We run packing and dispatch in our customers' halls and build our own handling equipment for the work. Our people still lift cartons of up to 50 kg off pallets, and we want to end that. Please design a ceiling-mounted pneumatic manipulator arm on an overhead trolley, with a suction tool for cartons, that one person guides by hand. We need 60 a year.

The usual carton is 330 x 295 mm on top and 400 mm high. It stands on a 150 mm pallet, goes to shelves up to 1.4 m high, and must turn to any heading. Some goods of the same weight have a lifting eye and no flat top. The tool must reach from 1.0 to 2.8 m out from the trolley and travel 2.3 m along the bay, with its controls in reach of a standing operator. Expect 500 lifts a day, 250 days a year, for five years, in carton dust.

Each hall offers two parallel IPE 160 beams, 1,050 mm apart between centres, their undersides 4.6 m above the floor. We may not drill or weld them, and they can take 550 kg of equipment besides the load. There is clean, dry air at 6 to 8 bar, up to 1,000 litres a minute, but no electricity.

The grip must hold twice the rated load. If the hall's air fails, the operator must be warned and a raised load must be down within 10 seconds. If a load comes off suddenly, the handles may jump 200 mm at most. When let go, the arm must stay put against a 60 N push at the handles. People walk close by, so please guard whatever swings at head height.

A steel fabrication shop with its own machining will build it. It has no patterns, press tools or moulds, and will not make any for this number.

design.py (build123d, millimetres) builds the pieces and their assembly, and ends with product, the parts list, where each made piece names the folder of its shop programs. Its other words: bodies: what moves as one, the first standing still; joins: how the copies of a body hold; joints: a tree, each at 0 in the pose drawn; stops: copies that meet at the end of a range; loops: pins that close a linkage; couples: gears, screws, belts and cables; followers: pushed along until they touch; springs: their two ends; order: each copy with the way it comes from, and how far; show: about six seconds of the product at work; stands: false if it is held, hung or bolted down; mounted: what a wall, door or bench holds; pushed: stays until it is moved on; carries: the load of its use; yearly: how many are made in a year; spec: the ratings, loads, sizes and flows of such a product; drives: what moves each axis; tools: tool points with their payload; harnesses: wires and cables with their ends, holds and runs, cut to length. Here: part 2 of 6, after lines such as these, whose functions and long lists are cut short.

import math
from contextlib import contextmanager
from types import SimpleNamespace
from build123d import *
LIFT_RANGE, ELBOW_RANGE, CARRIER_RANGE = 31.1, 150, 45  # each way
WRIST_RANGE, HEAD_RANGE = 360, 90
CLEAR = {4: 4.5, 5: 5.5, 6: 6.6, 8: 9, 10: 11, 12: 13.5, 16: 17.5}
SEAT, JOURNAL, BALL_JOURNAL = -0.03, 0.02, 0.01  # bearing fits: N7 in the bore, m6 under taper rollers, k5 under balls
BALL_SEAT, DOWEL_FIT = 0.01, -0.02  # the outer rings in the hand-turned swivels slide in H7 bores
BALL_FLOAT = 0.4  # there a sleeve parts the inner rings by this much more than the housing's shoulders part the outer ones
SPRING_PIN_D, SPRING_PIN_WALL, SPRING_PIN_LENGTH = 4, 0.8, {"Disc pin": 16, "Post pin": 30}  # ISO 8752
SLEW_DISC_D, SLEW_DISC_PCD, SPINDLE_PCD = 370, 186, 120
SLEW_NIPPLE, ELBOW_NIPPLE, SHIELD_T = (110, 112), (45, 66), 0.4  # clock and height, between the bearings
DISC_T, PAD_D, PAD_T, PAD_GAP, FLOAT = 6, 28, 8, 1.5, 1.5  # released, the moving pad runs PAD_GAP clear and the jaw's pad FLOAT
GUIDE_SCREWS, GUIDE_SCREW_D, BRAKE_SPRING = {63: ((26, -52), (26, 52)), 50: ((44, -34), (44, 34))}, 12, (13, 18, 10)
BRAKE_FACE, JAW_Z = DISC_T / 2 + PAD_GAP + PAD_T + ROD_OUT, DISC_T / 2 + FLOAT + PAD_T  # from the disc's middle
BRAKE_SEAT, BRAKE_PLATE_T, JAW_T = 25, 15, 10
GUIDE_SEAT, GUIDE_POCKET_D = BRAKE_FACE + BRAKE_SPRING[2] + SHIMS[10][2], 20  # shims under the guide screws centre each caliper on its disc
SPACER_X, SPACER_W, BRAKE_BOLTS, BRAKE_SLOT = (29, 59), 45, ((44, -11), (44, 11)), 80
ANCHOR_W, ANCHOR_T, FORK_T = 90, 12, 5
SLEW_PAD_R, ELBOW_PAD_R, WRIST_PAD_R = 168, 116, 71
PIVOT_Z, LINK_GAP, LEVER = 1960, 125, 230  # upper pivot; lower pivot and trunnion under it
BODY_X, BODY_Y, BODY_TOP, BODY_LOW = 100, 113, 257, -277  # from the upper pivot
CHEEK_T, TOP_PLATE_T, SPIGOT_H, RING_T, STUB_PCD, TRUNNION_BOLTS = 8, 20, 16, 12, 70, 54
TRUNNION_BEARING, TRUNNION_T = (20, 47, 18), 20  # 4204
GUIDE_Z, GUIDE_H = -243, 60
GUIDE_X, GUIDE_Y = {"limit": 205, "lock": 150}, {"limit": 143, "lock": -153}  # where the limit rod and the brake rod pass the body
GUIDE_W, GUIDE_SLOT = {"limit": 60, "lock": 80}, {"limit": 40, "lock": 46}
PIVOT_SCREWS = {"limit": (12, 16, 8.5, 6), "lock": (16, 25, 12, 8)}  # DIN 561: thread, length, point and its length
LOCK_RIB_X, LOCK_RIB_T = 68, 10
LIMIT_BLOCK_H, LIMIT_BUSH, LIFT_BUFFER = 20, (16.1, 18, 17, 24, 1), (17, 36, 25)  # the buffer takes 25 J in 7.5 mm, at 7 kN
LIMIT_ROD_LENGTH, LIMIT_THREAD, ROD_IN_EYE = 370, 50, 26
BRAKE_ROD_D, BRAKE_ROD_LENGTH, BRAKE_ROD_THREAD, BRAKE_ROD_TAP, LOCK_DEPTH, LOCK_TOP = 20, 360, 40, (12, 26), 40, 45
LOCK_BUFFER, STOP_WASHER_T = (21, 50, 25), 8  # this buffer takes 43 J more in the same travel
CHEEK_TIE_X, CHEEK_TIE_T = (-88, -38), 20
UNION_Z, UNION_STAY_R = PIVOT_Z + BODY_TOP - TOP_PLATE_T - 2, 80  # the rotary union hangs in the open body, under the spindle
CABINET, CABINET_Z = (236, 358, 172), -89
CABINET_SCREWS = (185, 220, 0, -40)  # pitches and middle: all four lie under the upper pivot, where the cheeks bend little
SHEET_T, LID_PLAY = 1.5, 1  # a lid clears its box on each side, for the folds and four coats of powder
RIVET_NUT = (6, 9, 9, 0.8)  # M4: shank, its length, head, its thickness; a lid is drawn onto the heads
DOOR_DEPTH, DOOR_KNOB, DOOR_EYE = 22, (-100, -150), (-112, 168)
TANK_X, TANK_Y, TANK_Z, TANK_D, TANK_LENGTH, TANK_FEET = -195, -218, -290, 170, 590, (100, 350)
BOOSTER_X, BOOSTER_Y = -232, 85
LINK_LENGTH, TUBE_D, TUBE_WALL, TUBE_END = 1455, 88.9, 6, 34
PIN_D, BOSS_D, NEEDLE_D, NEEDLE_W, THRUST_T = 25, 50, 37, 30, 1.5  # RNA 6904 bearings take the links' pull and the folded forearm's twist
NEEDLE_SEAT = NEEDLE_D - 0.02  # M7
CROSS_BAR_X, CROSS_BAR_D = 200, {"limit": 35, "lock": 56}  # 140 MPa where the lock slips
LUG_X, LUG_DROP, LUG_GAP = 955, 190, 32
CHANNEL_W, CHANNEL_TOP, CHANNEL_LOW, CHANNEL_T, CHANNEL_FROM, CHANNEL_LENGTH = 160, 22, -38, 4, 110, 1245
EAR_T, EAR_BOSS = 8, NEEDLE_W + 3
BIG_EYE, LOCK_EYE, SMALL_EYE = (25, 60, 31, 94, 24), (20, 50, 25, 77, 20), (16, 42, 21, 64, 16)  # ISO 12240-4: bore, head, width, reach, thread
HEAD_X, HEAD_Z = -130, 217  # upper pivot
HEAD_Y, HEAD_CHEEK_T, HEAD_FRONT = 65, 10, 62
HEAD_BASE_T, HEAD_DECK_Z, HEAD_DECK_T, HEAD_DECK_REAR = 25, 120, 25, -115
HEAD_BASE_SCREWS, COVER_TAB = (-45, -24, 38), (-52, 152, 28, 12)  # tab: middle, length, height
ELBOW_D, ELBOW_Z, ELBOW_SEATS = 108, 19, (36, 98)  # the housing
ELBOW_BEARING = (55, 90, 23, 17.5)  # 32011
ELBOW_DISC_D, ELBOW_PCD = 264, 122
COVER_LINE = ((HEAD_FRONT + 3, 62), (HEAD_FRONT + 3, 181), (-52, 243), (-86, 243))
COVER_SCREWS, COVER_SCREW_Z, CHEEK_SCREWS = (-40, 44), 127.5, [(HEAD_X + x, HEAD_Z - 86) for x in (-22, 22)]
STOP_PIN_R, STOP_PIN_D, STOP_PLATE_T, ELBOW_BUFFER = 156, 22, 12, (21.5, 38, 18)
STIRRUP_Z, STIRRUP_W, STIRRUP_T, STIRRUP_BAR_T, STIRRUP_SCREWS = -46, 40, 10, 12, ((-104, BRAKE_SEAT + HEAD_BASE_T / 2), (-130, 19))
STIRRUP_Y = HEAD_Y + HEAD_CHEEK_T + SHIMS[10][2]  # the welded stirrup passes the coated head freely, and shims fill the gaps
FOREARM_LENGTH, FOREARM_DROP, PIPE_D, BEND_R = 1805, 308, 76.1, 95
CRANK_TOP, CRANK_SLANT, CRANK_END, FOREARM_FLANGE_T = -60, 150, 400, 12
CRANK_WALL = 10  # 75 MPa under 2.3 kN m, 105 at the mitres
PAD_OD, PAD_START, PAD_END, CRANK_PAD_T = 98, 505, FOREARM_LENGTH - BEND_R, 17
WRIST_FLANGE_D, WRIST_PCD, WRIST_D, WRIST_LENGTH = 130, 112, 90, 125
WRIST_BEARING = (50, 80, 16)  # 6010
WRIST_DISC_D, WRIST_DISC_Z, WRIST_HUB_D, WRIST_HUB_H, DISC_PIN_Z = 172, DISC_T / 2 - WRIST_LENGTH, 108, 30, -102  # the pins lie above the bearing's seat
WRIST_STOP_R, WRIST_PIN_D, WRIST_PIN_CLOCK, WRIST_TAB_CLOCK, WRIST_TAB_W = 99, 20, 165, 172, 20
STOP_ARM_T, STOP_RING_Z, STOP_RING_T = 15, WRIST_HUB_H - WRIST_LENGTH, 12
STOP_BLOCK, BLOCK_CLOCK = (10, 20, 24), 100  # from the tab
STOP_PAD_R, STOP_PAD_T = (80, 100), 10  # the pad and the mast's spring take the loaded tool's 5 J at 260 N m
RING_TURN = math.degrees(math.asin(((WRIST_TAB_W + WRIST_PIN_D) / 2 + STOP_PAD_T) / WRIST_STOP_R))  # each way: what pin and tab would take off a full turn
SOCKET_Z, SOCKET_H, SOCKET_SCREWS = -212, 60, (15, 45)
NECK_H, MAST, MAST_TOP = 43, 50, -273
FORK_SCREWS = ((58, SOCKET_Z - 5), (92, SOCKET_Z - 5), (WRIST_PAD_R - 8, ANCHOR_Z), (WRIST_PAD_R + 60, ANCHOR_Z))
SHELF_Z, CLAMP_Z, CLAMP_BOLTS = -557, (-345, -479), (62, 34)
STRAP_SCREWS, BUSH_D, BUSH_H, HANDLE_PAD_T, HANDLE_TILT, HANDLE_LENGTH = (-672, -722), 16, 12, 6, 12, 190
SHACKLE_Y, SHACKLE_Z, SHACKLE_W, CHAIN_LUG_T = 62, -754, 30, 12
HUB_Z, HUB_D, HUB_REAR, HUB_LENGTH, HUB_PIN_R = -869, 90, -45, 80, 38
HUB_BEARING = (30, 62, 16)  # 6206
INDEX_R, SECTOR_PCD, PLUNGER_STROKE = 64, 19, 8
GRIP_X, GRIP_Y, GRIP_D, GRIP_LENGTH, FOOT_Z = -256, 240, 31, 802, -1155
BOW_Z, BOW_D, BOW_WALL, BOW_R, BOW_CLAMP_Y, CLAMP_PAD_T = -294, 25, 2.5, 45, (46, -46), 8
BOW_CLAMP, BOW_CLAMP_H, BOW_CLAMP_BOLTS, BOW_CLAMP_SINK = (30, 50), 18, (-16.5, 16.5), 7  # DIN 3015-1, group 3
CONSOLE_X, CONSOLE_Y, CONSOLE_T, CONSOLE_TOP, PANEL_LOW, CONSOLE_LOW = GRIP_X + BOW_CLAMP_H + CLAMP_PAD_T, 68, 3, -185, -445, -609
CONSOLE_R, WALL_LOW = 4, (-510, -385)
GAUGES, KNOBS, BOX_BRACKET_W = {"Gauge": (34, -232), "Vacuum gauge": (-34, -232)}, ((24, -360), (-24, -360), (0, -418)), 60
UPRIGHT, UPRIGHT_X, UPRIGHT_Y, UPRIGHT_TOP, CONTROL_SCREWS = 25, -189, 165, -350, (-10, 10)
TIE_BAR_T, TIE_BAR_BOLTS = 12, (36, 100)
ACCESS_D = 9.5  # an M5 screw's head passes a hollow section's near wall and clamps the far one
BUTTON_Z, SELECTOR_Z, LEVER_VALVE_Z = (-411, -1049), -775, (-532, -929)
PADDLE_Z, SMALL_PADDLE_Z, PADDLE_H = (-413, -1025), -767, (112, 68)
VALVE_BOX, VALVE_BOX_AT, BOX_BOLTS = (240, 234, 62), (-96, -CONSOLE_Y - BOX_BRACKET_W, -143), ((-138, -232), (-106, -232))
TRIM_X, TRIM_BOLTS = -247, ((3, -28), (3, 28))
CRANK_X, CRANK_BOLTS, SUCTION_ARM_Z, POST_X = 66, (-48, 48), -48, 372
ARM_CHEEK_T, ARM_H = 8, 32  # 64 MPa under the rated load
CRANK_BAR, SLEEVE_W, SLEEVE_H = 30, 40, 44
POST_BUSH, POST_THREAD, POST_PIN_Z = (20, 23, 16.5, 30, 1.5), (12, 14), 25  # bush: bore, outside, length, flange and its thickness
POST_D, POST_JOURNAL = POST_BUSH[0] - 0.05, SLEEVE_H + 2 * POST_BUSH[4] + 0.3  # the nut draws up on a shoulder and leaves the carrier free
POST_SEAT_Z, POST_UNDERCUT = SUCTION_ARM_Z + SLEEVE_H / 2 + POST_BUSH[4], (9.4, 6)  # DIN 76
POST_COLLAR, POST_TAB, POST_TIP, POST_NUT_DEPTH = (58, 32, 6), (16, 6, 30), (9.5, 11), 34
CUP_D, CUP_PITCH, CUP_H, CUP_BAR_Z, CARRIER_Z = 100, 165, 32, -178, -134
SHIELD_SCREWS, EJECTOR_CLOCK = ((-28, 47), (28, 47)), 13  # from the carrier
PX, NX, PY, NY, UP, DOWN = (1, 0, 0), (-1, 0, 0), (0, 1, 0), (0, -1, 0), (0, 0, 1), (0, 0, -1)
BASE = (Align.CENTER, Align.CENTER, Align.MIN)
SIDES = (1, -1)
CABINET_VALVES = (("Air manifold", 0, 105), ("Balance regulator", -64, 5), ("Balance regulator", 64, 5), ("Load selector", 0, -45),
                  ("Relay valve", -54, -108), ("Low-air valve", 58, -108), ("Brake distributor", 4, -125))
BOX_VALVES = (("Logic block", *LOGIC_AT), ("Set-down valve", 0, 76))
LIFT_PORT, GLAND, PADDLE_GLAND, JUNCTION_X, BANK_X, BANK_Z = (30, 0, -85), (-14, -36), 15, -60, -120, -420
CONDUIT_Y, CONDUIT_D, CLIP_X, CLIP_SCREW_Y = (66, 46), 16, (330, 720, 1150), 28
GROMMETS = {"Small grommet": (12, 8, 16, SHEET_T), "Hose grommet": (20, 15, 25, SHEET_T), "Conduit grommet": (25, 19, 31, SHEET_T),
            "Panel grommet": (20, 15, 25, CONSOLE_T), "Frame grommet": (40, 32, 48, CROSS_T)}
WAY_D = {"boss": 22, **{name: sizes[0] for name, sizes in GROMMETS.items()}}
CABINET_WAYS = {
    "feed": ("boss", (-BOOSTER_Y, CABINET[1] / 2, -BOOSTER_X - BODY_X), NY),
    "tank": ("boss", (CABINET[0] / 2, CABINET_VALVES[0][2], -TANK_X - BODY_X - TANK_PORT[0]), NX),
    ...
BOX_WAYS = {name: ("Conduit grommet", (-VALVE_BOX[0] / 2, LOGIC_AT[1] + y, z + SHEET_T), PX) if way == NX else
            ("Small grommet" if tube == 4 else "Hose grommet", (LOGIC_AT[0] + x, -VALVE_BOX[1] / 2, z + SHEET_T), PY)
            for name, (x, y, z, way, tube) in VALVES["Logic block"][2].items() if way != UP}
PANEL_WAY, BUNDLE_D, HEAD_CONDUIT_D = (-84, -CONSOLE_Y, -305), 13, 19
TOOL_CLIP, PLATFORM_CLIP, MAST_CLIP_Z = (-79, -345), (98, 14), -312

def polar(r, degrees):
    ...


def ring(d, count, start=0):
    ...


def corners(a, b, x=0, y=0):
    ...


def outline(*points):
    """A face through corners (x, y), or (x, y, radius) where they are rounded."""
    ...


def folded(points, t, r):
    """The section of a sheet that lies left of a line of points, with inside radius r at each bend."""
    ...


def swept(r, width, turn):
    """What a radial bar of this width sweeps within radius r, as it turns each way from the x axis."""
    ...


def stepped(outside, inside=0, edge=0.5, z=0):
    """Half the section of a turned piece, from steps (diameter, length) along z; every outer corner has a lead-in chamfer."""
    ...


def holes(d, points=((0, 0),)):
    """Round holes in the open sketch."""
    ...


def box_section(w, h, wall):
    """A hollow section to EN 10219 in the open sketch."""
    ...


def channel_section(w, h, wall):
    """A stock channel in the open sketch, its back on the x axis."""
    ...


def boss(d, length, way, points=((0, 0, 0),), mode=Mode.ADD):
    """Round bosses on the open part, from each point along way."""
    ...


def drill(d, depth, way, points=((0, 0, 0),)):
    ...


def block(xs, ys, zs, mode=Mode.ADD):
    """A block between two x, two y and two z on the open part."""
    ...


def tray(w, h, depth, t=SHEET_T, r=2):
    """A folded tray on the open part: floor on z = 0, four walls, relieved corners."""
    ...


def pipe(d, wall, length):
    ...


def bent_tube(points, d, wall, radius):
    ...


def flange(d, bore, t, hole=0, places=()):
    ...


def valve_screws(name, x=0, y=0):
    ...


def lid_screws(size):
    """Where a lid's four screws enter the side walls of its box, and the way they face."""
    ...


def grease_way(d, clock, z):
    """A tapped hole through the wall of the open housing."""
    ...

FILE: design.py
def make_brake_anchor():
    """Between the forks at the tool swivel, it carries the guide screws."""
    half, slot = ANCHOR_W / 2, ANCHOR_W / 2 - 10
    with BuildPart() as part:
        with BuildSketch():
            add(outline((-18, -half), (72, -half, 4), (72, half, 4), (-18, half), (-18, slot), (slot, slot, 4), (slot, -slot, 4), (-18, -slot)))
            holes(10, GUIDE_SCREWS[50])
        extrude(amount=ANCHOR_T)
        for s in SIDES:
            drill(5, 10, (0, -s, 0), [(x - WRIST_PAD_R, s * half, ANCHOR_T / 2) for x, _ in FORK_SCREWS[2:]])
    return part.part


def make_brake_spacer():
    height = JAW_Z + BRAKE_FACE - BRAKE_PLATE_T
    with BuildPart() as part:
        block(SPACER_X, (-SPACER_W / 2, SPACER_W / 2), (0, height))
        drill(CLEAR[10], height, UP, [(*p, 0) for p in BRAKE_BOLTS])
    return part.part


def make_brake_jaw():
    half, back = SPACER_W / 2, SPACER_X[1]
    with BuildPart() as part:
        with BuildSketch():
            add(outline((-14, -16, 8), (20, -half, 10), (back, -half, 3), (back, half, 3), (20, half, 10), (-14, 16, 8)))
            holes(10)
            holes(CLEAR[10], BRAKE_BOLTS)
        extrude(amount=JAW_T)
    return part.part


def caliper_seat(pad_r):
    """In the open sketch: threads for the guide screws, and a slot for the cylinder, open so that the caliper slides off its disc"""
    holes(10, [(-pad_r - x, y) for x, y in GUIDE_SCREWS[63]])
    with Locations((-pad_r - BRAKE_SLOT / 2, 0)):
        RectangleRounded(2 * BRAKE_SLOT, BRAKE_SLOT, 8, mode=Mode.SUBTRACT)


def guide_pockets(pad_r, z, way):
    """In the open part: flat seats for the guide screws' shims and springs"""
    drill(GUIDE_POCKET_D, GUIDE_SEAT - BRAKE_SEAT, way, [(-pad_r - x, y, z) for x, y in GUIDE_SCREWS[63]])


# ---------------------------------------------------------------- body

def make_body_top():
    tail, half = -SLEW_PAD_R - 42, 66
    with BuildPart() as part:
        with BuildSketch():
            add(outline((BODY_X, -BODY_Y, 16), (BODY_X, BODY_Y, 16), (-BODY_X, BODY_Y, 16), (-BODY_X, half, 15), (tail, half, 12), (tail, -half, 12),
                        (-BODY_X, -half, 15), (-BODY_X, -BODY_Y, 16)))
            holes(60.4)
            holes(CLEAR[12], ring(SPINDLE_PCD, 8, 22.5))
            holes(6, [(UNION_STAY_R, 0)])  # a stud here keeps the rotary union from twisting its hose
            caliper_seat(SLEW_PAD_R)
        extrude(amount=TOP_PLATE_T)
        guide_pockets(SLEW_PAD_R, TOP_PLATE_T, DOWN)
    return part.part


def make_body_cheek():
    """A channel whose flanges widen toward the top plate."""
    top, wide, narrow = BODY_TOP - TOP_PLATE_T, 61, 28
    with BuildPart() as part:
        section = folded([(BODY_X, -wide), (BODY_X, 0), (-BODY_X, 0), (-BODY_X, -wide)], CHEEK_T, CHEEK_T)
        extrude(Plane.XY.offset(BODY_LOW) * section, top - BODY_LOW)
        extrude(Plane.YZ * outline((-wide, top), (-narrow, 90, 300), (-narrow, BODY_LOW), (-wide, BODY_LOW)), BODY_X, both=True, mode=Mode.SUBTRACT)
        drill(PIN_D, CHEEK_T, NY, [(0, 0, 0), (0, 0, -LINK_GAP)])
        drill(43, CHEEK_T, NY, [(0, 0, -LEVER)])
        drill(CLEAR[5], CHEEK_T, NY, [(-26, 0, 58), (-38, 0, 50), (-20, 0, 218), (36, 0, 218)])
        drill(CLEAR[8], CHEEK_T, NY, [(x, 0, z - LINK_GAP) for x, z in ring(STUB_PCD, 4, 45)])
        drill(CLEAR[8], CHEEK_T, NY, [(x, 0, z - LEVER) for x, z in corners(TRUNNION_BOLTS, TRUNNION_BOLTS)])
        drill(5, 2 * BODY_X, PX, [(-BODY_X, x - BODY_Y, CABINET_Z + y) for x, y in corners(*CABINET_SCREWS) if x > 0])
    return part.part


def make_pivot_ring():
    return flange(60, PIN_D, RING_T)


def make_stub_plate():
    """A doubler, welded inside the cheek, that joins the root pin, the stub pin and the rod guide; the trunnion block passes its leg."""
    half, low = BODY_X - 2 * CHEEK_T - 2, BODY_LOW + LINK_GAP + 4
    with BuildPart() as part:
        with BuildSketch():
            add(outline((-half, -45, 6), (42, -45, 10), (42, low, 6), (half, low, 6), (half, 25, 30), (42, 70, 30), (42, LINK_GAP + 40, 30),
                        (-42, LINK_GAP + 40, 30), (-42, 60, 30), (-half, 20, 6)))
            holes(PIN_D, [(0, 0), (0, LINK_GAP)])
            holes(8, ring(STUB_PCD, 4, 45))
        extrude(amount=RING_T)
    return part.part


def make_cheek_tie():
    """Welded between the doublers, behind the lower link: the two stub pins twist the cheeks opposite ways, and cancel in it."""
    half = BODY_Y - CHEEK_T - RING_T
    with BuildPart() as part:
        block(CHEEK_TIE_X, (-half, half), (0, CHEEK_TIE_T))
    return part.part


def rod_fork(name, root):
    """The limit block, or the rod lock, swivels in it on two dog-point screws; it lies on the cheek from x = root."""
    w, back, prong, throat = GUIDE_W[name], GUIDE_X[name] - root, 30, {"limit": 24, "lock": 33}[name]
    with BuildPart() as part:
        with BuildSketch(Plane.XZ):
            with Locations((0, -back)):
                Rectangle(w, back + prong, align=(Align.CENTER, Align.MIN))
            with Locations((0, 50 - throat)):
                SlotCenterToCenter(100, GUIDE_SLOT[name], rotation=90, mode=Mode.SUBTRACT)
        extrude(amount=GUIDE_H / 2, both=True)
        drill(PIVOT_SCREWS[name][0], w, PX, [(-w / 2, 0, 0)])
    return part.part


def make_rod_guide():
    with BuildPart() as part:
        add(rod_fork("limit", 63))
        for s in SIDES:
            drill(5, 6, (-s, 0, 0), [(s * GUIDE_W["limit"] / 2, 0, -45)])
    return part.part


def make_lock_fork():
    return rod_fork("lock", 45)


def make_lock_rib():
    """On the far cheek, it leads the lock fork's twist up into the doubler."""
    with BuildPart() as part:
        extrude(outline((6, 0), (60, 0), (60, 8), (8, 200), (0, 200), (0, 6)), LOCK_RIB_T)
    return part.part


def make_limit_block():
    """The limit rod slides through its bush; at the top of the lift the rod's nut meets the buffer under it."""
    with BuildPart() as part:
        Box(40, GUIDE_SLOT["limit"] - 1, LIMIT_BLOCK_H)
        drill(LIMIT_BUSH[1], LIMIT_BLOCK_H, UP, [(0, 0, -LIMIT_BLOCK_H / 2)])
        pivot_holes("limit")
    return part.part


def pivot_holes(name):
    _, _, point, length = PIVOT_SCREWS[name]
    for s in SIDES:
        drill(point + 0.2, length + 0.5, (0, -s, 0), [(0, s * (GUIDE_SLOT[name] - 1) / 2, 0)])


def make_limit_rod():
    """Threaded at its ends and plain where it slides."""
    with BuildPart() as part:
        revolve(stepped([(16, LIMIT_ROD_LENGTH)], edge=1), Axis.Z)
    return part.part


def make_brake_rod():
    """Screwed into its eye so far that its washer meets the buffer when the limit rod's nut does."""
    with BuildPart() as part:
        revolve(stepped([(BRAKE_ROD_D, BRAKE_ROD_LENGTH)], edge=1), Axis.Z)
        drill(*BRAKE_ROD_TAP, UP)
    return part.part


def make_stop_washer():
    return flange(LOCK_BUFFER[1] + 6, 12.5, STOP_WASHER_T)


def make_trunnion_block():
    with BuildPart() as part:
        with BuildSketch():
            RectangleRounded(78, 78, 10)
            holes(TRUNNION_BEARING[1] + SEAT)
            holes(8, corners(TRUNNION_BOLTS, TRUNNION_BOLTS))
        extrude(amount=TRUNNION_T)
    return part.part


def make_stub_pin():
    """The lower link hangs on two of these, so that the cylinder can swing between them."""
    journal = CHEEK_T + RING_T + 2 + EAR_BOSS
    with BuildPart() as part:
        revolve(stepped([(PIN_D - 0.01, journal), (88, 8)], edge=1, z=-journal), Axis.Z)
        drill(CLEAR[8], 8, UP, [(*p, 0) for p in ring(STUB_PCD, 4, 45)])
    return part.part


def make_cabinet():
    w, h, depth = CABINET
    with BuildPart() as part:
        tray(w, h, depth)
        drill(CLEAR[5], SHEET_T, UP, [(*p, 0) for p in corners(*CABINET_SCREWS) + [p for v in CABINET_VALVES for p in valve_screws(*v)]])
        drill(CLEAR[5], SHEET_T, NY, [(-BOOSTER_Y + s * 18, h / 2, -BOOSTER_X - BODY_X) for s in SIDES])
        drill(CLEAR[8], SHEET_T, NX, [(w / 2, TANK_Z - CABINET_Z + z, -TANK_X - BODY_X) for z in TANK_FEET])
        for lining, point, way in CABINET_WAYS.values():
            drill(WAY_D[lining], SHEET_T, way, [point])
        for point, way in lid_screws(CABINET):
            drill(RIVET_NUT[0], SHEET_T, tuple(-Vector(way)), [point])
    return part.part


def lid(size, depth):
    """A tray that laps 14 over the walls of its box."""
    with BuildPart() as part:
        tray(*(side + 2 * (SHEET_T + LID_PLAY) for side in size[:2]), depth)
        for (x, y, _), way in lid_screws(size):
            drill(CLEAR[4], SHEET_T + LID_PLAY, way, [(x, y, depth - 7)])
    return part.part


def make_cabinet_door():
    with BuildPart() as part:
        add(lid(CABINET, DOOR_DEPTH))
        drill(CLEAR[5], SHEET_T, UP, [(*DOOR_KNOB, 0)])
    return part.part


def make_door_eye():
    with BuildPart() as part:
        with BuildSketch():
            add(outline((0, -10), (34, -10, 9), (34, 10, 9), (0, 10)))
            with Locations((19, 0)):
                SlotOverall(22, 12, mode=Mode.SUBTRACT)
        extrude(amount=SHEET_T)
    return part.part


# ---------------------------------------------------------------- parallelogram

def make_arm_tube():
    with BuildPart() as part:
        with BuildSketch(Plane.YZ.offset(-TUBE_END)):
            Circle(TUBE_D / 2)
            holes(TUBE_D - 2 * TUBE_WALL)
        extrude(amount=LINK_LENGTH + 2 * TUBE_END)
        drill(BOSS_D, 100, PY, [(0, -50, 0), (LINK_LENGTH, -50, 0)])
        for d, way in zip(CROSS_BAR_D.values(), (PY, NY)):
            drill(d, TUBE_D, way, [(CROSS_BAR_X, 0, 0)])
    return part.part


def make_arm_cap():
    return flange(TUBE_D - 2 * TUBE_WALL - 0.3, 4, 3)  # with a vent


def pivot_boss(length):
    """A sleeve with the seat of a needle bearing at each end."""
    with BuildPart() as part:
        revolve(stepped([(BOSS_D, length)], [(NEEDLE_SEAT, NEEDLE_W), (28, length - 2 * NEEDLE_W), (NEEDLE_SEAT, NEEDLE_W)], z=-length / 2), Axis.Z)
    return part.part


def make_root_boss():
    return pivot_boss(2 * (BODY_Y - CHEEK_T - RING_T - 2))


def make_tip_boss():
    return pivot_boss(2 * (HEAD_Y - 2))


def make_cross_bar():
    near, far, step = GUIDE_Y["limit"] - SMALL_EYE[2] / 2, GUIDE_Y["lock"] + LOCK_EYE[2] / 2, 10
    with BuildPart() as part:
        revolve(stepped([(28, 4), (CROSS_BAR_D["lock"], step - far - 4), (CROSS_BAR_D["limit"], near - step - 4), (22, 4)], z=far), Axis.Z)
        drill(SMALL_EYE[0], 24, DOWN, [(0, 0, near)])
        drill(LOCK_EYE[0], 30, UP, [(0, 0, far)])
    return part.part


def make_cylinder_lug():
    root = LUG_DROP - math.sqrt(TUBE_D**2 - LUG_GAP**2) / 2
    with BuildPart() as part:
        with BuildSketch():
            add(outline((-34, -34, 32), (34, -34, 32), (40, 70, 80), (85, root), (-85, root), (-40, 70, 80)))
            holes(PIN_D)
        extrude(amount=10)
    return part.part


def make_link_channel():
    half = CHANNEL_W / 2
    with BuildPart() as part:
        section = folded([(half, CHANNEL_LOW), (half, CHANNEL_TOP), (-half, CHANNEL_TOP), (-half, CHANNEL_LOW)], CHANNEL_T, CHANNEL_T)
        extrude(Plane.YZ.offset(CHANNEL_FROM) * section, CHANNEL_LENGTH)
        with BuildSketch(Plane.XY.offset(CHANNEL_TOP)):
            with Locations((LUG_X, 0)):
                RectangleRounded(280, 58, 10)  # the cylinder lugs pass here, also with the lift's buffers pressed home
            with Locations(*[(x, CLIP_SCREW_Y) for x in CLIP_X]):
                Circle(2)
        extrude(amount=-CHANNEL_T, mode=Mode.SUBTRACT)
        drill(CLEAR[6], CHANNEL_W, PY, [(1025, -half, -15)])
        drill(CLEAR[6], CHANNEL_T, PY, [(1175, -half, -4)])
    return part.part


def make_root_ear():
    with BuildPart() as part:
        with BuildSketch():
            add(outline((-33, -33, 32), (CHANNEL_FROM + 110, -33, 5), (CHANNEL_FROM + 110, 13, 5), (90, 13, 40), (40, 33, 30), (-33, 33, 32)))
            holes(BOSS_D + 0.3)
        extrude(amount=EAR_T)
    return part.part


def make_ear_boss():
    with BuildPart() as part:
        revolve(stepped([(BOSS_D, EAR_BOSS)], [(28, EAR_BOSS - NEEDLE_W), (NEEDLE_SEAT, NEEDLE_W)], z=-EAR_BOSS), Axis.Z)
    return part.part


def make_tip_ear():
    with BuildPart() as part:
        with BuildSketch():
            add(outline((35, -35, 34), (35, 35, 34), (-45, 35, 40), (-100, 14, 40), (-190, 14, 3), (-135, -35, 10)))
            holes(PIN_D)
        extrude(amount=EAR_T)
    return part.part


def pivot_pin(length):
    """Hardened shaft, tapped M10 at both ends."""
    with BuildPart() as part:
        revolve(stepped([(PIN_D - 0.01, length)], edge=1, z=-length / 2), Axis.Z)
        for s in SIDES:
            drill(10, 16, (0, 0, -s), [(0, 0, s * length / 2)])
    return part.part


PIN_LENGTH = {"Root pin": 2 * (BODY_Y + RING_T), "Upper tip pin": 2 * (HEAD_Y + HEAD_CHEEK_T), "Lower tip pin": CHANNEL_W + 2 * EAR_T, "Rod pin": LUG_GAP + 20}


def make_root_pin():
    return pivot_pin(PIN_LENGTH["Root pin"])


def make_upper_tip_pin():
    return pivot_pin(PIN_LENGTH["Upper tip pin"])


def make_lower_tip_pin():
    return pivot_pin(PIN_LENGTH["Lower tip pin"])


def make_rod_pin():
    return pivot_pin(PIN_LENGTH["Rod pin"])


def make_pin_washer():
    return flange(38, 10.5, 4)


# ---------------------------------------------------------------- elbow

def make_head_cheek():
    low = DISC_T / 2 + 3
    with BuildPart() as part:
        with BuildSketch():
            add(outline((HEAD_X - 46, low, 10), (-52, low, 4), (-52, 167, 4), (-70, 173, 6), (HEAD_X + 36, HEAD_Z + 44, 42), (HEAD_X - 46, HEAD_Z + 44, 44)))
            with Locations(COVER_TAB[:2]):
                RectangleRounded(*COVER_TAB[2:], 2)
            holes(PIN_D, [(HEAD_X, HEAD_Z)])
            holes(BOSS_D + 0.3, [(HEAD_X, HEAD_Z - LINK_GAP)])
            holes(10, STIRRUP_SCREWS)
            holes(6, [*CHEEK_SCREWS, (HEAD_X + 38, HEAD_Z - 45)])
        extrude(amount=HEAD_CHEEK_T)
    return part.part


def make_head_base():
    with BuildPart() as part:
        with BuildSketch():
            add(outline((-ELBOW_PAD_R - 66, -HEAD_Y), (HEAD_FRONT + 3, -HEAD_Y, 12), (HEAD_FRONT + 3, HEAD_Y, 12), (-ELBOW_PAD_R - 66, HEAD_Y)))
            holes(ELBOW_D + 0.4)
            caliper_seat(ELBOW_PAD_R)
        extrude(amount=HEAD_BASE_T)
        guide_pockets(ELBOW_PAD_R, 0, UP)
        for s in SIDES:
            drill(6, 12, (0, -s, 0), [(x, s * HEAD_Y, HEAD_BASE_T / 2) for x in HEAD_BASE_SCREWS])
            drill(10, 6, (0, -s, 0), [(STIRRUP_SCREWS[0][0], s * HEAD_Y, HEAD_BASE_T / 2)])  # the cheek's thread runs on
    return part.part


def make_head_deck():
    """It leads the upper bearing's load into the cheeks, and runs back along them as far as the bosses' welds allow."""
    with BuildPart() as part:
        with BuildSketch():
            add(outline((HEAD_DECK_REAR, -HEAD_Y), (HEAD_FRONT, -HEAD_Y, 8), (HEAD_FRONT, HEAD_Y, 8), (HEAD_DECK_REAR, HEAD_Y)))
            holes(ELBOW_D + 0.4)
            holes(CLEAR[5], [(JUNCTION_X, s * 42) for s in SIDES])
        extrude(amount=HEAD_DECK_T)
        for s in SIDES:
            drill(5, 10, (0, -s, 0), [(x, s * HEAD_Y, COVER_SCREW_Z - HEAD_DECK_Z) for x in COVER_SCREWS])
            drill(6, 6, (0, -s, 0), [(x, s * HEAD_Y, z - HEAD_DECK_Z) for x, z in CHEEK_SCREWS if x > HEAD_DECK_REAR])  # the cheek's thread runs on
    return part.part


def make_elbow_housing():
    """Its collar sits under the head's base, and so sets the disc's height against the caliper."""
    (low, high), seat, collar = ELBOW_SEATS, ELBOW_BEARING[1] + SEAT, BRAKE_SEAT - ELBOW_Z
    with BuildPart() as part:
        revolve(stepped([(ELBOW_D + 6, collar), (ELBOW_D, high + 23 - collar)], [(seat, low), (83, high - low), (seat, 23)]), Axis.Z)
        grease_way(ELBOW_D, *ELBOW_NIPPLE)
    return part.part


def make_elbow_spindle():
    """Hollow for the tubes; it hangs on two M55 x 2 nuts."""
    with BuildPart() as part:
        revolve(stepped([(50, 11), (144, 13), (70, 16), (ELBOW_BEARING[0] + JOURNAL, 105), (ELBOW_BEARING[0], 27)], 34, edge=1, z=-11), Axis.Z)
        drill(10, 13, UP, [(*p, 0) for p in ring(ELBOW_PCD, 6)])
    return part.part


def make_elbow_disc():
    return flange(ELBOW_DISC_D, 50.4, DISC_T, CLEAR[10], ring(ELBOW_PCD, 6))


def make_cover_band():
    with BuildPart() as part:
        extrude(Plane.XZ * folded(COVER_LINE[:3], SHEET_T, 20), HEAD_Y, both=True)
    return part.part


def make_cover_side():
    low, brow, crown, rear = COVER_LINE
    with BuildPart() as part:
        with BuildSketch():
            add(outline(low, (*brow, 20 + SHEET_T), crown, rear, (-66, 177), (-50, 170), (-50, low[1])))
            with Locations(COVER_TAB[:2]):
                RectangleRounded(COVER_TAB[2] + 4, COVER_TAB[3] + 4, 2, mode=Mode.SUBTRACT)
            holes(CLEAR[5], [(x, COVER_SCREW_Z) for x in COVER_SCREWS])
        extrude(amount=SHEET_T)
    return part.part


def stop_pin(d, length):
    with BuildPart() as part:
        revolve(stepped([(d, length)], edge=1), Axis.Z)
    return part.part


def make_elbow_stop_pin():
    return stop_pin(STOP_PIN_D, 44)


def make_stirrup_strap():
    """Two of these and the bar lead the stop pin's blow into the head's cheeks, past the brake."""
    rear, front = -STOP_PIN_R - STIRRUP_W / 2, STIRRUP_W / 2 - STOP_PIN_R
    with BuildPart() as part:
        with BuildSketch():
            add(outline((rear, STIRRUP_Z), (front, STIRRUP_Z), (front, -8, 15), (-80, 34, 12), (-100, 61, 12), (rear, 8, 25)))
            holes(CLEAR[10], STIRRUP_SCREWS)
        extrude(amount=STIRRUP_T)
    return part.part


def make_stirrup_bar():
    with BuildPart() as part:
        with BuildSketch():
            Rectangle(STIRRUP_W, 2 * STIRRUP_Y)
            holes(STOP_PIN_D + 0.25)
        extrude(amount=STIRRUP_BAR_T)
    return part.part


# ---------------------------------------------------------------- forearm

def make_forearm_flange():
    return flange(150, 50.4, FOREARM_FLANGE_T, CLEAR[10], ring(ELBOW_PCD, 6))


def make_stop_plate():
    """Welded round the crank; its edges meet the stop pin's buffer at both ends of the elbow's range."""
    half = STOP_PIN_R * math.sin(math.radians(ELBOW_RANGE)) - ELBOW_BUFFER[1] / 2
    with BuildPart() as part:
        with BuildSketch():
            add(outline((170, -half, 4), (170, half, 4), (-120, half, 4), (-135, 0, 150), (-120, -half, 4)))
            holes(PIPE_D + 0.4)
        extrude(amount=STOP_PLATE_T)
    return part.part


def mitre(length, start, end):
    """Extrudes the open sketch along x to a length of the crank, mitred at its ends by these angles."""
    lean = [PIPE_D * math.tan(math.radians(a)) for a in (start, end)]
    extrude(amount=length + PIPE_D, both=True)
    side = outline((-lean[0], -PIPE_D), (length + lean[1], -PIPE_D), (length - lean[1], PIPE_D), (lean[0], PIPE_D))
    extrude(Plane.XZ * side, PIPE_D, both=True, mode=Mode.INTERSECT)

def crank_pipe(*cuts):
    with BuildPart() as part:
        with BuildSketch(Plane.YZ):
            Circle(PIPE_D / 2)
            holes(PIPE_D - 2 * CRANK_WALL)
        mitre(*cuts)
    return part.part


def crank_pad(which, s):
    """A foam angle that guards heads; two, one outside the crank's bends (s = 1) and one inside, close round the pipe."""
    (length, start, end), side = PAD_CUTS[which], PIPE_D / 2
    rim = side + CRANK_PAD_T
    with BuildPart() as part:
        with BuildSketch(Plane.YZ):
            add(outline((-rim, -rim), (side, -rim), (side, -side), (-side, -side), (-side, rim), (-rim, rim)))
        mitre(length, s * start, s * end)
    return part.part


CRANK_NECK_Z, CRANK_KNEE_Z, MITRE = -DISC_T / 2 - FOREARM_FLANGE_T, CRANK_SLANT - FOREARM_DROP, 22.5
PAD_CUTS = {"root": (CRANK_TOP - CRANK_KNEE_Z, 0, MITRE), "slant": (CRANK_SLANT * math.sqrt(2), MITRE, MITRE), "run": (PAD_START - CRANK_SLANT, MITRE, 0)}


def make_crank_root():
    return crank_pipe(CRANK_NECK_Z - CRANK_KNEE_Z, 0, MITRE)


def make_crank_slant():
    return crank_pipe(*PAD_CUTS["slant"])


def make_crank_run():
    return crank_pipe(CRANK_END - CRANK_SLANT, MITRE, 0)


def make_outer_root_pad():
    return crank_pad("root", 1)


def make_inner_root_pad():
    return crank_pad("root", -1)


def make_outer_slant_pad():
    return crank_pad("slant", 1)


def make_inner_slant_pad():
    return crank_pad("slant", -1)


def make_outer_run_pad():
    return crank_pad("run", 1)


def make_inner_run_pad():
    return crank_pad("run", -1)


def make_forearm_tube():
    return pipe(PIPE_D, 5, FOREARM_LENGTH - BEND_R - CRANK_END)


def make_forearm_pad():
    """Half of the foam sleeve that guards heads."""
    with BuildPart() as part:
        with BuildSketch():
            Circle(PAD_OD / 2)
            holes(PIPE_D)
            split(bisect_by=Plane.XZ)
        extrude(amount=PAD_END - PAD_START)
    return part.part


def make_bend_pad():
    """Half of the foam round the pipe bend; turned end for end, it fits the other side."""
    with BuildPart() as part:
        with BuildSketch():
            Circle(PAD_OD / 2)
            holes(PIPE_D)
            split(bisect_by=Plane.XZ)
        revolve(axis=Axis((-BEND_R, 0, 0), NY), revolution_arc=90)
    return part.part


def make_tool_flange():
    return flange(WRIST_FLANGE_D, 62, 10, 8, ring(WRIST_PCD, 6, 30))


# ---------------------------------------------------------------- tool swivel

def make_wrist_housing():
    seat, width = WRIST_BEARING[1] + BALL_SEAT, WRIST_BEARING[2]
    inside = [(seat, width + BALL_FLOAT), (74, WRIST_LENGTH - 3 * width - BALL_FLOAT), (seat, 2 * width)]
    with BuildPart() as part:
        revolve(stepped([(WRIST_D, WRIST_LENGTH - 50), (WRIST_D + 2, 38), (WRIST_FLANGE_D, 12)], inside, z=-WRIST_LENGTH), Axis.Z)
        drill(CLEAR[8], 12, DOWN, [(*p, 0) for p in ring(WRIST_PCD, 6, 30)])
        disc_pin_holes()
    return part.part


def disc_pin_holes():
    for way in (PX, NX, PY, NY):
        drill(SPRING_PIN_D, 60, way, [(0, 0, DISC_PIN_Z)])


def bearing_spacer(bore, length):
    """Between two inner rings, it takes the pull of the nut or screw past the balls."""
    with BuildPart() as part:
        revolve(stepped([(bore + 8, length)], bore + 0.3), Axis.Z)
    return part.part


def make_wrist_spacer():
    return bearing_spacer(WRIST_BEARING[0], WRIST_LENGTH - 3 * WRIST_BEARING[2])


def make_stop_block():
    """Plug-welded to the housing through its hole, and fillet-welded above the stop ring."""
    with BuildPart() as part:
        Box(*STOP_BLOCK, align=(Align.MIN, Align.CENTER, Align.MIN))
        drill(11, STOP_BLOCK[0], PX, [(0, 0, 10)])
    return part.part


def make_wrist_shaft():
    """Hollow for the tubes; it hangs on an M50 x 1.5 nut, and four screws hold the mast on it."""
    with BuildPart() as part:
        revolve(stepped([(49.9, SOCKET_H + STOP_ARM_T), (58, 12), (WRIST_BEARING[0] + BALL_JOURNAL, 106), (WRIST_BEARING[0], 16)], 30), Axis.Z)
        drill(8, 60, PY, [(0, -30, z) for z in SOCKET_SCREWS])
        for s in SIDES:
            drill(8, 30, (*polar(s, WRIST_PIN_CLOCK + 90), 0), [(0, 0, SOCKET_H + STOP_ARM_T / 2)])
    return part.part


def make_wrist_disc():
    """It slides over the housing, and four pins take the brake's torque without squeezing the bearing's seat."""
    with BuildPart() as part:
        revolve(stepped([(WRIST_DISC_D, DISC_T), (WRIST_HUB_D, WRIST_HUB_H - DISC_T)], WRIST_D + 0.1, z=-WRIST_LENGTH), Axis.Z)
        disc_pin_holes()
    return part.part


def make_wrist_stop_ring():
    """Loose on the housing: the pin pushes it along until its notch meets the stop block, so the tool turns a full circle and no further."""
    (root, tip), half, rim, lobe = STOP_PAD_R, WRIST_TAB_W / 2, 55, 70
    notch = swept(WRIST_D / 2 + STOP_BLOCK[0] + 3, STOP_BLOCK[1], RING_TURN)
    with BuildPart() as part:
        with BuildSketch():
            Circle(rim)
            add(outline((tip, -half), (tip, half), (root, half), polar(lobe + 4, BLOCK_CLOCK - 35), (*polar(lobe + 4, BLOCK_CLOCK), lobe - 10),
                        (*polar(lobe + 4, BLOCK_CLOCK + 35), 20), polar(rim - 1, BLOCK_CLOCK + 75), polar(rim - 1, -55), (root, -half)))
            add(notch.fillet_2d(2, notch.vertices().filter_by(lambda v: v.X > 1 and abs(v.Y) > 1)), rotation=BLOCK_CLOCK, mode=Mode.SUBTRACT)
            holes(WRIST_D + 0.5)
        extrude(amount=STOP_RING_T)
    return part.part


def make_stop_pad():
    """Rubber of 90 Shore A round the ring's tab, which the pin meets from either side."""
    (root, tip), half = STOP_PAD_R, WRIST_TAB_W / 2
    flank = half + STOP_PAD_T
    with BuildPart() as part:
        extrude(outline((root, -flank), (tip + 4, -flank, 3), (tip + 4, flank, 3), (root, flank), (root, half), (tip, half), (tip, -half), (root, -half)), STOP_RING_T)
    return part.part


def make_wrist_cushion():
    """Keeps the stop ring down; it is open round the stop block and its welds."""
    with BuildPart() as part:
        with BuildSketch():
            Circle(52)
            holes(WRIST_D)
            Rectangle(60, STOP_BLOCK[1] + 10, align=(Align.MIN, Align.CENTER), mode=Mode.SUBTRACT)
        extrude(amount=4)
    return part.part


def make_wrist_stop_arm():
    with BuildPart() as part:
        with BuildSketch():
            Circle(36)
            Rectangle(80, 70, mode=Mode.INTERSECT)
            with Locations((WRIST_STOP_R / 2, 0)):
                SlotCenterToCenter(WRIST_STOP_R, WRIST_PIN_D + 14)
            holes(50.2)
            holes(WRIST_PIN_D + 0.25, [(WRIST_STOP_R, 0)])
        extrude(amount=STOP_ARM_T)
        drill(8.2, 80, PY, [(0, -40, STOP_ARM_T / 2)])
    return part.part


def make_wrist_stop_pin():
    return stop_pin(WRIST_PIN_D, 88)


# ---------------------------------------------------------------- mast

def make_mast_socket():
    with BuildPart() as part:
        Box(60, 60, SOCKET_H, align=BASE)
        drill(50, SOCKET_H, UP)
        drill(8.4, 60, PY, [(0, -30, z) for z in SOCKET_SCREWS])
    return part.part


def make_mast_platform():
    with BuildPart() as part:
        with BuildSketch():
            add(outline((-40, -ANCHOR_W / 2, 4), (108, -ANCHOR_W / 2, 6), (108, ANCHOR_W / 2, 6), (-40, ANCHOR_W / 2, 4)))
            holes(40)
        extrude(amount=10)
        for s in SIDES:
            drill(5, 9, (0, -s, 0), [(x, s * ANCHOR_W / 2, 5) for x, _ in FORK_SCREWS[:2]])
        drill(4, 10, UP, [(*PLATFORM_CLIP, 0)])
    return part.part


def make_mast_neck():
    """Open to the front, where the tubes leave the shaft."""
    with BuildPart() as part:
        with BuildSketch():
            channel_section(60, 45, 8)
        extrude(amount=NECK_H)
    return part.part


def make_mast_cap():
    with BuildPart() as part:
        with BuildSketch():
            add(outline((-40, -35, 4), (62, -35, 8), (62, 35, 8), (-40, 35, 4)))
            holes(9)  # vent
        extrude(amount=8)
    return part.part


def make_mast_tube():
    with BuildPart() as part:
        with BuildSketch():
            box_section(MAST, MAST, 4)
        extrude(amount=MAST_TOP - HUB_Z)
        drill(HUB_D, MAST, PX, [(-MAST / 2, 0, 0)])
        drill(BUSH_D + 0.25, 4, NY, [(0, MAST / 2, z - HUB_Z) for z in STRAP_SCREWS])
        drill(4, 4, PY, [(0, -MAST / 2, MAST_CLIP_Z - HUB_Z)])
    return part.part


def make_tapped_boss():
    """Welded in or on a thin wall, it gives an M8 screw a full thread."""
    with BuildPart() as part:
        boss(BUSH_D, BUSH_H, UP)
        drill(8, BUSH_H, UP)
    return part.part


def make_mast_gusset():
    with BuildPart() as part:
        extrude(outline((0, 0), (34, 0), (34, 5), (5, 45), (0, 45)), 6)
    return part.part


def make_mast_shelf():
    with BuildPart() as part:
        extrude(outline((-24, MAST / 2), (32, MAST / 2), (32, 68, 4), (-24, 68, 4)), 10)
    return part.part


def make_head_hub():
    seat, width = HUB_BEARING[1] + BALL_SEAT, HUB_BEARING[2]
    with BuildPart() as part:
        revolve(stepped([(HUB_D, HUB_LENGTH)], [(seat, width + BALL_FLOAT), (56, HUB_LENGTH - 2 * width - BALL_FLOAT), (seat, width)]), Axis.Z)
        drill(8 + DOWEL_FIT, 12, UP, [(0, -HUB_PIN_R, 0)])  # stop pin
    return part.part


def make_plunger_lug():
    with BuildPart() as part:
        with BuildSketch():
            add(outline((-17, 0), (-17, -INDEX_R - 17, 12), (17, -INDEX_R - 17, 12), (17, 0)))
            holes(HUB_D)
            holes(16, [(0, -INDEX_R)])
        extrude(amount=10)
    return part.part


def make_brake_fork():
    (x0, low), (x1, _), (x2, high), (x3, _) = FORK_SCREWS
    with BuildPart() as part:
        with BuildSketch():
            add(outline((x0 - 9, low - 8, 3), (x1 + 9, low - 8, 5), (x3 + 14, high + 8, 6), (x3 - 10, high + 8, 4), (x1, high - 22, 5),
                        (x2 + 12, high + 8, 4), (x2 - 14, high + 8, 6)))
            holes(CLEAR[5], FORK_SCREWS)
        extrude(amount=FORK_T)
    return part.part


def make_chain_strap():
    """Stainless strap on the mast's side, under the steadying handle."""
    y = MAST / 2
    with BuildPart() as part:
        line = [(y + 12, SHELF_Z - 5), (y + 40, SHELF_Z - 5), (y + 40, SHELF_Z - 36), (y, -652), (y, STRAP_SCREWS[1] - 14)]
        extrude(Plane.YZ * folded(line, 3, 4), 24, both=True)
        drill(CLEAR[8], 3, PY, [(0, y, z) for z in STRAP_SCREWS])
    return part.part


def make_chain_lug():
    """Welded to the mast, it takes the shackle's pin in double shear."""
    root = MAST / 2 - SHACKLE_Y
    with BuildPart() as part:
        with BuildSketch():
            add(outline((root, -32), (-14, -13, 10), (13, -13, 12), (13, 13, 12), (root, 13)))
            holes(10.5)
        extrude(amount=CHAIN_LUG_T)
    return part.part


def make_handle_pad():
    pitch = STRAP_SCREWS[0] - STRAP_SCREWS[1]
    with BuildPart() as part:
        with BuildSketch():
            RectangleRounded(48, pitch + 28, 5)
            holes(CLEAR[8], [(0, s * pitch / 2) for s in SIDES])
        extrude(amount=HANDLE_PAD_T)
    return part.part


def make_strap_handle():
    with BuildPart() as part:
        with BuildSketch(Plane.XY.offset(-10)):
            Circle(10)
            holes(16)
        extrude(amount=HANDLE_LENGTH + 10)
        split(bisect_by=Plane.XY.rotated((-HANDLE_TILT, 0, 0)))
    return part.part


# ---------------------------------------------------------------- console and handles

def console_outline(low):
    """A side wall, which reaches the mast down to the height low."""
    front, cut = -MAST / 2, CONSOLE_X + 10
    return outline((CONSOLE_X, CONSOLE_TOP), (CONSOLE_X, PANEL_LOW), (cut, PANEL_LOW), (cut, CONSOLE_LOW), (cut + 70, CONSOLE_LOW), (cut + 85, low - 10, 30),
                   (front, low), (front, -315), (front - 28, -315, 10), (-108, CONSOLE_TOP, 20))


def make_console():
    """The face and the left wall; the right wall is too deep to fold and is welded on."""
    with BuildPart() as part:
        section = folded([(-MAST / 2, CONSOLE_Y), (CONSOLE_X, CONSOLE_Y), (CONSOLE_X, CONSOLE_T - CONSOLE_Y)], CONSOLE_T, CONSOLE_R)
        extrude(Plane.XY.offset(CONSOLE_LOW) * section, CONSOLE_TOP - CONSOLE_LOW)
        extrude(Plane.XZ * console_outline(WALL_LOW[0]), CONSOLE_Y, both=True, mode=Mode.INTERSECT)
        drill(10, CONSOLE_T, PX, [(CONSOLE_X, *p) for p in GAUGES.values()])
        drill(22.4, CONSOLE_T, PX, [(CONSOLE_X, *p) for p in KNOBS])  # 22 mm operators to IEC 60947-5-1
        drill(CLEAR[6], CONSOLE_T, PX, [(CONSOLE_X, y, BOW_Z + z) for y in BOW_CLAMP_Y for z in BOW_CLAMP_BOLTS])
        drill(CLEAR[4], CONSOLE_T, NY, [(TOOL_CLIP[0], CONSOLE_Y, TOOL_CLIP[1])])
        drill(CLEAR[5], CONSOLE_T, NY, [(BANK_X, CONSOLE_Y, BANK_Z + s * 80) for s in SIDES])
    return part.part


def make_console_side():
    with BuildPart() as part:
        with BuildSketch():
            add(console_outline(WALL_LOW[1]))
            holes(CLEAR[6], BOX_BOLTS)
            holes(GROMMETS["Panel grommet"][0], [PANEL_WAY[::2]])
        extrude(amount=CONSOLE_T)
    return part.part


def make_console_back():
    with BuildPart() as part:
        with BuildSketch():
            with Locations((0, sum(CLAMP_Z) / 2)):
                Rectangle(2 * (CONSOLE_Y - CONSOLE_T), 190)
            holes(6, [p for z in CLAMP_Z for p in corners(*CLAMP_BOLTS, 0, z)])
        extrude(amount=8)
    return part.part


def make_console_base():
    with BuildPart() as part:
        with BuildSketch():
            with Locations((CONSOLE_X + 28, 0)):
                RectangleRounded(120, 160, 6)
            holes(CLEAR[8], [(TRIM_X + x, y) for x, y in TRIM_BOLTS] + corners(*TIE_BAR_BOLTS, UPRIGHT_X))
        extrude(amount=8)
    return part.part


def make_mast_clamp():
    with BuildPart() as part:
        with BuildSketch():
            RectangleRounded(80, 52, 4)
            holes(CLEAR[6], corners(*CLAMP_BOLTS))
        extrude(amount=8)
    return part.part


def make_clamp_pad():
    with BuildPart() as part:
        with BuildSketch():
            RectangleRounded(BOW_CLAMP[0], BOW_CLAMP[1] + 8, 2)
            holes(CLEAR[6], [(0, y) for y in BOW_CLAMP_BOLTS])
        extrude(amount=CLAMP_PAD_T)
    return part.part


def make_box_bracket():
    with BuildPart() as part:
        Box(58, BOX_BRACKET_W, 25)
        drill(CLEAR[6], BOX_BRACKET_W, PY, [(s * (BOX_BOLTS[1][0] - BOX_BOLTS[0][0]) / 2, -BOX_BRACKET_W / 2, 0) for s in SIDES])
    return part.part


BOX_STRAP_SCREWS = ((-92, 95), (55, 95))


def make_valve_box():
    with BuildPart() as part:
        tray(*VALVE_BOX)
        drill(CLEAR[6], SHEET_T, UP, [(x - VALVE_BOX_AT[0], z - VALVE_BOX_AT[2], 0) for x, z in BOX_BOLTS])
        drill(CLEAR[5], SHEET_T, UP, [(*p, 0) for p in (*[p for v in BOX_VALVES for p in valve_screws(*v)], *BOX_STRAP_SCREWS)])
        drill(CLEAR[4], SHEET_T, UP, [(63, 76, 0), (-49, 76, 0), (-104, 46, 0)])
        for lining, point, way in BOX_WAYS.values():
            drill(WAY_D[lining], SHEET_T, way, [point])
        for point, way in lid_screws(VALVE_BOX):
            drill(RIVET_NUT[0], SHEET_T, tuple(-Vector(way)), [point])
    return part.part


def make_valve_box_lid():
    return lid(VALVE_BOX, 82)


def make_box_strap():
    (x0, y), (x1, _) = BOX_STRAP_SCREWS
    with BuildPart() as part:
        with BuildSketch():
            with Locations(((x0 + x1) / 2, y)):
                RectangleRounded(x1 - x0 + 22, 22, 4)
            holes(CLEAR[5], BOX_STRAP_SCREWS)
        extrude(amount=3)
    return part.part


BOW_PATH = tuple((GRIP_X, s * GRIP_Y, z) for s in SIDES for z in (FOOT_Z, BOW_Z)[::s])


def make_handle_bow():
    return bent_tube(BOW_PATH, BOW_D, BOW_WALL, BOW_R)


def upright(way, heights):
    with BuildPart() as part:
        with BuildSketch():
            box_section(UPRIGHT, UPRIGHT, 2)
        extrude(amount=UPRIGHT_TOP - FOOT_Z)
        screws = [(0, 0, z + dz - FOOT_Z) for z in heights for dz in CONTROL_SCREWS]
        drill(ACCESS_D, UPRIGHT, way, screws)
        drill(CLEAR[5], UPRIGHT, tuple(-Vector(way)), screws)
    return part.part


def make_left_upright():
    return upright(PY, (*BUTTON_Z, SELECTOR_Z, *LEVER_VALVE_Z))


def make_right_upright():
    return upright(PX, (*PADDLE_Z, SMALL_PADDLE_Z))


def make_handle_tie():
    """Carries the uprights, which keep the bow from turning in its clamps."""
    with BuildPart() as part:
        Box(60, 2 * UPRIGHT_Y - UPRIGHT, TIE_BAR_T, align=BASE)
        drill(CLEAR[8], TIE_BAR_T, UP, [(*p, 0) for p in corners(*TIE_BAR_BOLTS)])
    return part.part


def make_handle_foot():
    half = [(UPRIGHT_X + 19, UPRIGHT_Y + 18, 20), (GRIP_X + 1, GRIP_Y + 26, 16), (GRIP_X - 26, GRIP_Y + 1, 16), (UPRIGHT_X - 19, UPRIGHT_Y, 20)]
    with BuildPart() as part:
        with BuildSketch():
            add(outline(*half, *[(x, -y, r) for x, y, r in half[::-1]]))
            holes(CLEAR[8], [(x, s * y) for s in SIDES for x, y in ((UPRIGHT_X, UPRIGHT_Y), (GRIP_X, GRIP_Y))])
            holes(CLEAR[6], [(UPRIGHT_X, s * (UPRIGHT_Y - 30)) for s in SIDES])
        extrude(amount=6)
    return part.part


# ---------------------------------------------------------------- suction head

def make_head_shaft():
    """It ends 1 inside the shim ring, so its screw clamps sector, inner rings and spacer against the collar."""
    with BuildPart() as part:
        revolve(stepped([(HUB_BEARING[0] + BALL_JOURNAL, HUB_LENGTH + 1), (38, CRANK_X - CRANK_BAR / 2 - HUB_REAR - HUB_LENGTH)], z=-1), Axis.Z)
        drill(8, 15, UP, [(0, 0, -1)])
        drill(6 + DOWEL_FIT, 9, UP, [(*p, -1) for p in ring(SECTOR_PCD, 4, 45)])
    return part.part


def make_hub_spacer():
    return bearing_spacer(HUB_BEARING[0], HUB_LENGTH - 2 * HUB_BEARING[2])


def make_index_sector():
    with BuildPart() as part:
        with BuildSketch():
            Circle(INDEX_R + 16)
            with Locations((-14, 12)):
                Rectangle(100, 100, align=(Align.MIN, Align.MAX), mode=Mode.INTERSECT)
            Circle(21)
            SlotArc(Edge.make_circle(HUB_PIN_R, start_angle=-90, end_angle=HEAD_RANGE - 90), 8.4, mode=Mode.SUBTRACT)
            holes(8.3)
            holes(6.02, ring(SECTOR_PCD, 4, 45))
            holes(8.3, [polar(INDEX_R, a) for a in (-90, HEAD_RANGE - 90)])
        extrude(amount=6)
    return part.part


def make_crank_bar():
    with BuildPart() as part:
        Box(CRANK_BAR, CRANK_BAR, 126)
        drill(8.2, CRANK_BAR, PY, [(0, -CRANK_BAR / 2, z) for z in CRANK_BOLTS])
    return part.part


def make_crank_handle():
    return pipe(20, 2, 120)


def make_arm_cheek():
    low, high = SUCTION_ARM_Z - ARM_H / 2, SUCTION_ARM_Z + ARM_H / 2
    with BuildPart() as part:
        with BuildSketch():
            add(outline((-15, 63, 14), (-15, low, 10), (60, low, 40), (95, low + 9, 4), (95, high - 9, 4), (60, high, 40), (15, high, 12), (15, 63, 14)))
            holes(8.4, [(0, z) for z in CRANK_BOLTS])
        extrude(amount=ARM_CHEEK_T)
    return part.part


def make_suction_arm():
    """It parts the welded cheeks 2 more than the crank bar is wide, and shims fill the gaps."""
    with BuildPart() as part:
        with BuildSketch(Plane.YZ):
            box_section(ARM_H, ARM_H, 4)
        extrude(amount=CRANK_X + CRANK_BAR / 2 + 3 + SLEEVE_W / 2 - POST_X)
    return part.part


def make_post_sleeve():
    with BuildPart() as part:
        Box(SLEEVE_W, SLEEVE_W, SLEEVE_H)
        drill(POST_BUSH[1] + DOWEL_FIT, SLEEVE_H, UP, [(0, 0, -SLEEVE_H / 2)])
        drill(8, SLEEVE_W / 2, PX)
    return part.part


def make_post_tab():
    """On the sleeve's side, it hangs into the collar's gap and keeps the carrier from winding up its tubes."""
    with BuildPart() as part:
        Box(*POST_TAB, align=(Align.CENTER, Align.MIN, Align.MIN))
    return part.part


def make_post_collar():
    d, bore, t = POST_COLLAR
    with BuildPart() as part:
        with BuildSketch():
            Circle(d / 2)
            holes(bore + 0.2)
            add(swept(d, POST_TAB[0], CARRIER_RANGE), rotation=90, mode=Mode.SUBTRACT)
        extrude(amount=t)
    return part.part


def make_head_post():
    foot = POST_SEAT_Z - POST_JOURNAL - POST_COLLAR[2] - CARRIER_Z - 20
    with BuildPart() as part:
        revolve(stepped([(28, foot - 14), (40, 14), POST_COLLAR[1:], (POST_D, POST_JOURNAL), POST_UNDERCUT, POST_THREAD, POST_TIP], z=CARRIER_Z + 20 - POST_SEAT_Z), Axis.Z)
        drill(SPRING_PIN_D, 60, (*polar(1, 90 + EJECTOR_CLOCK), 0), [(*polar(-30, 90 + EJECTOR_CLOCK), POST_PIN_Z)])
    return part.part
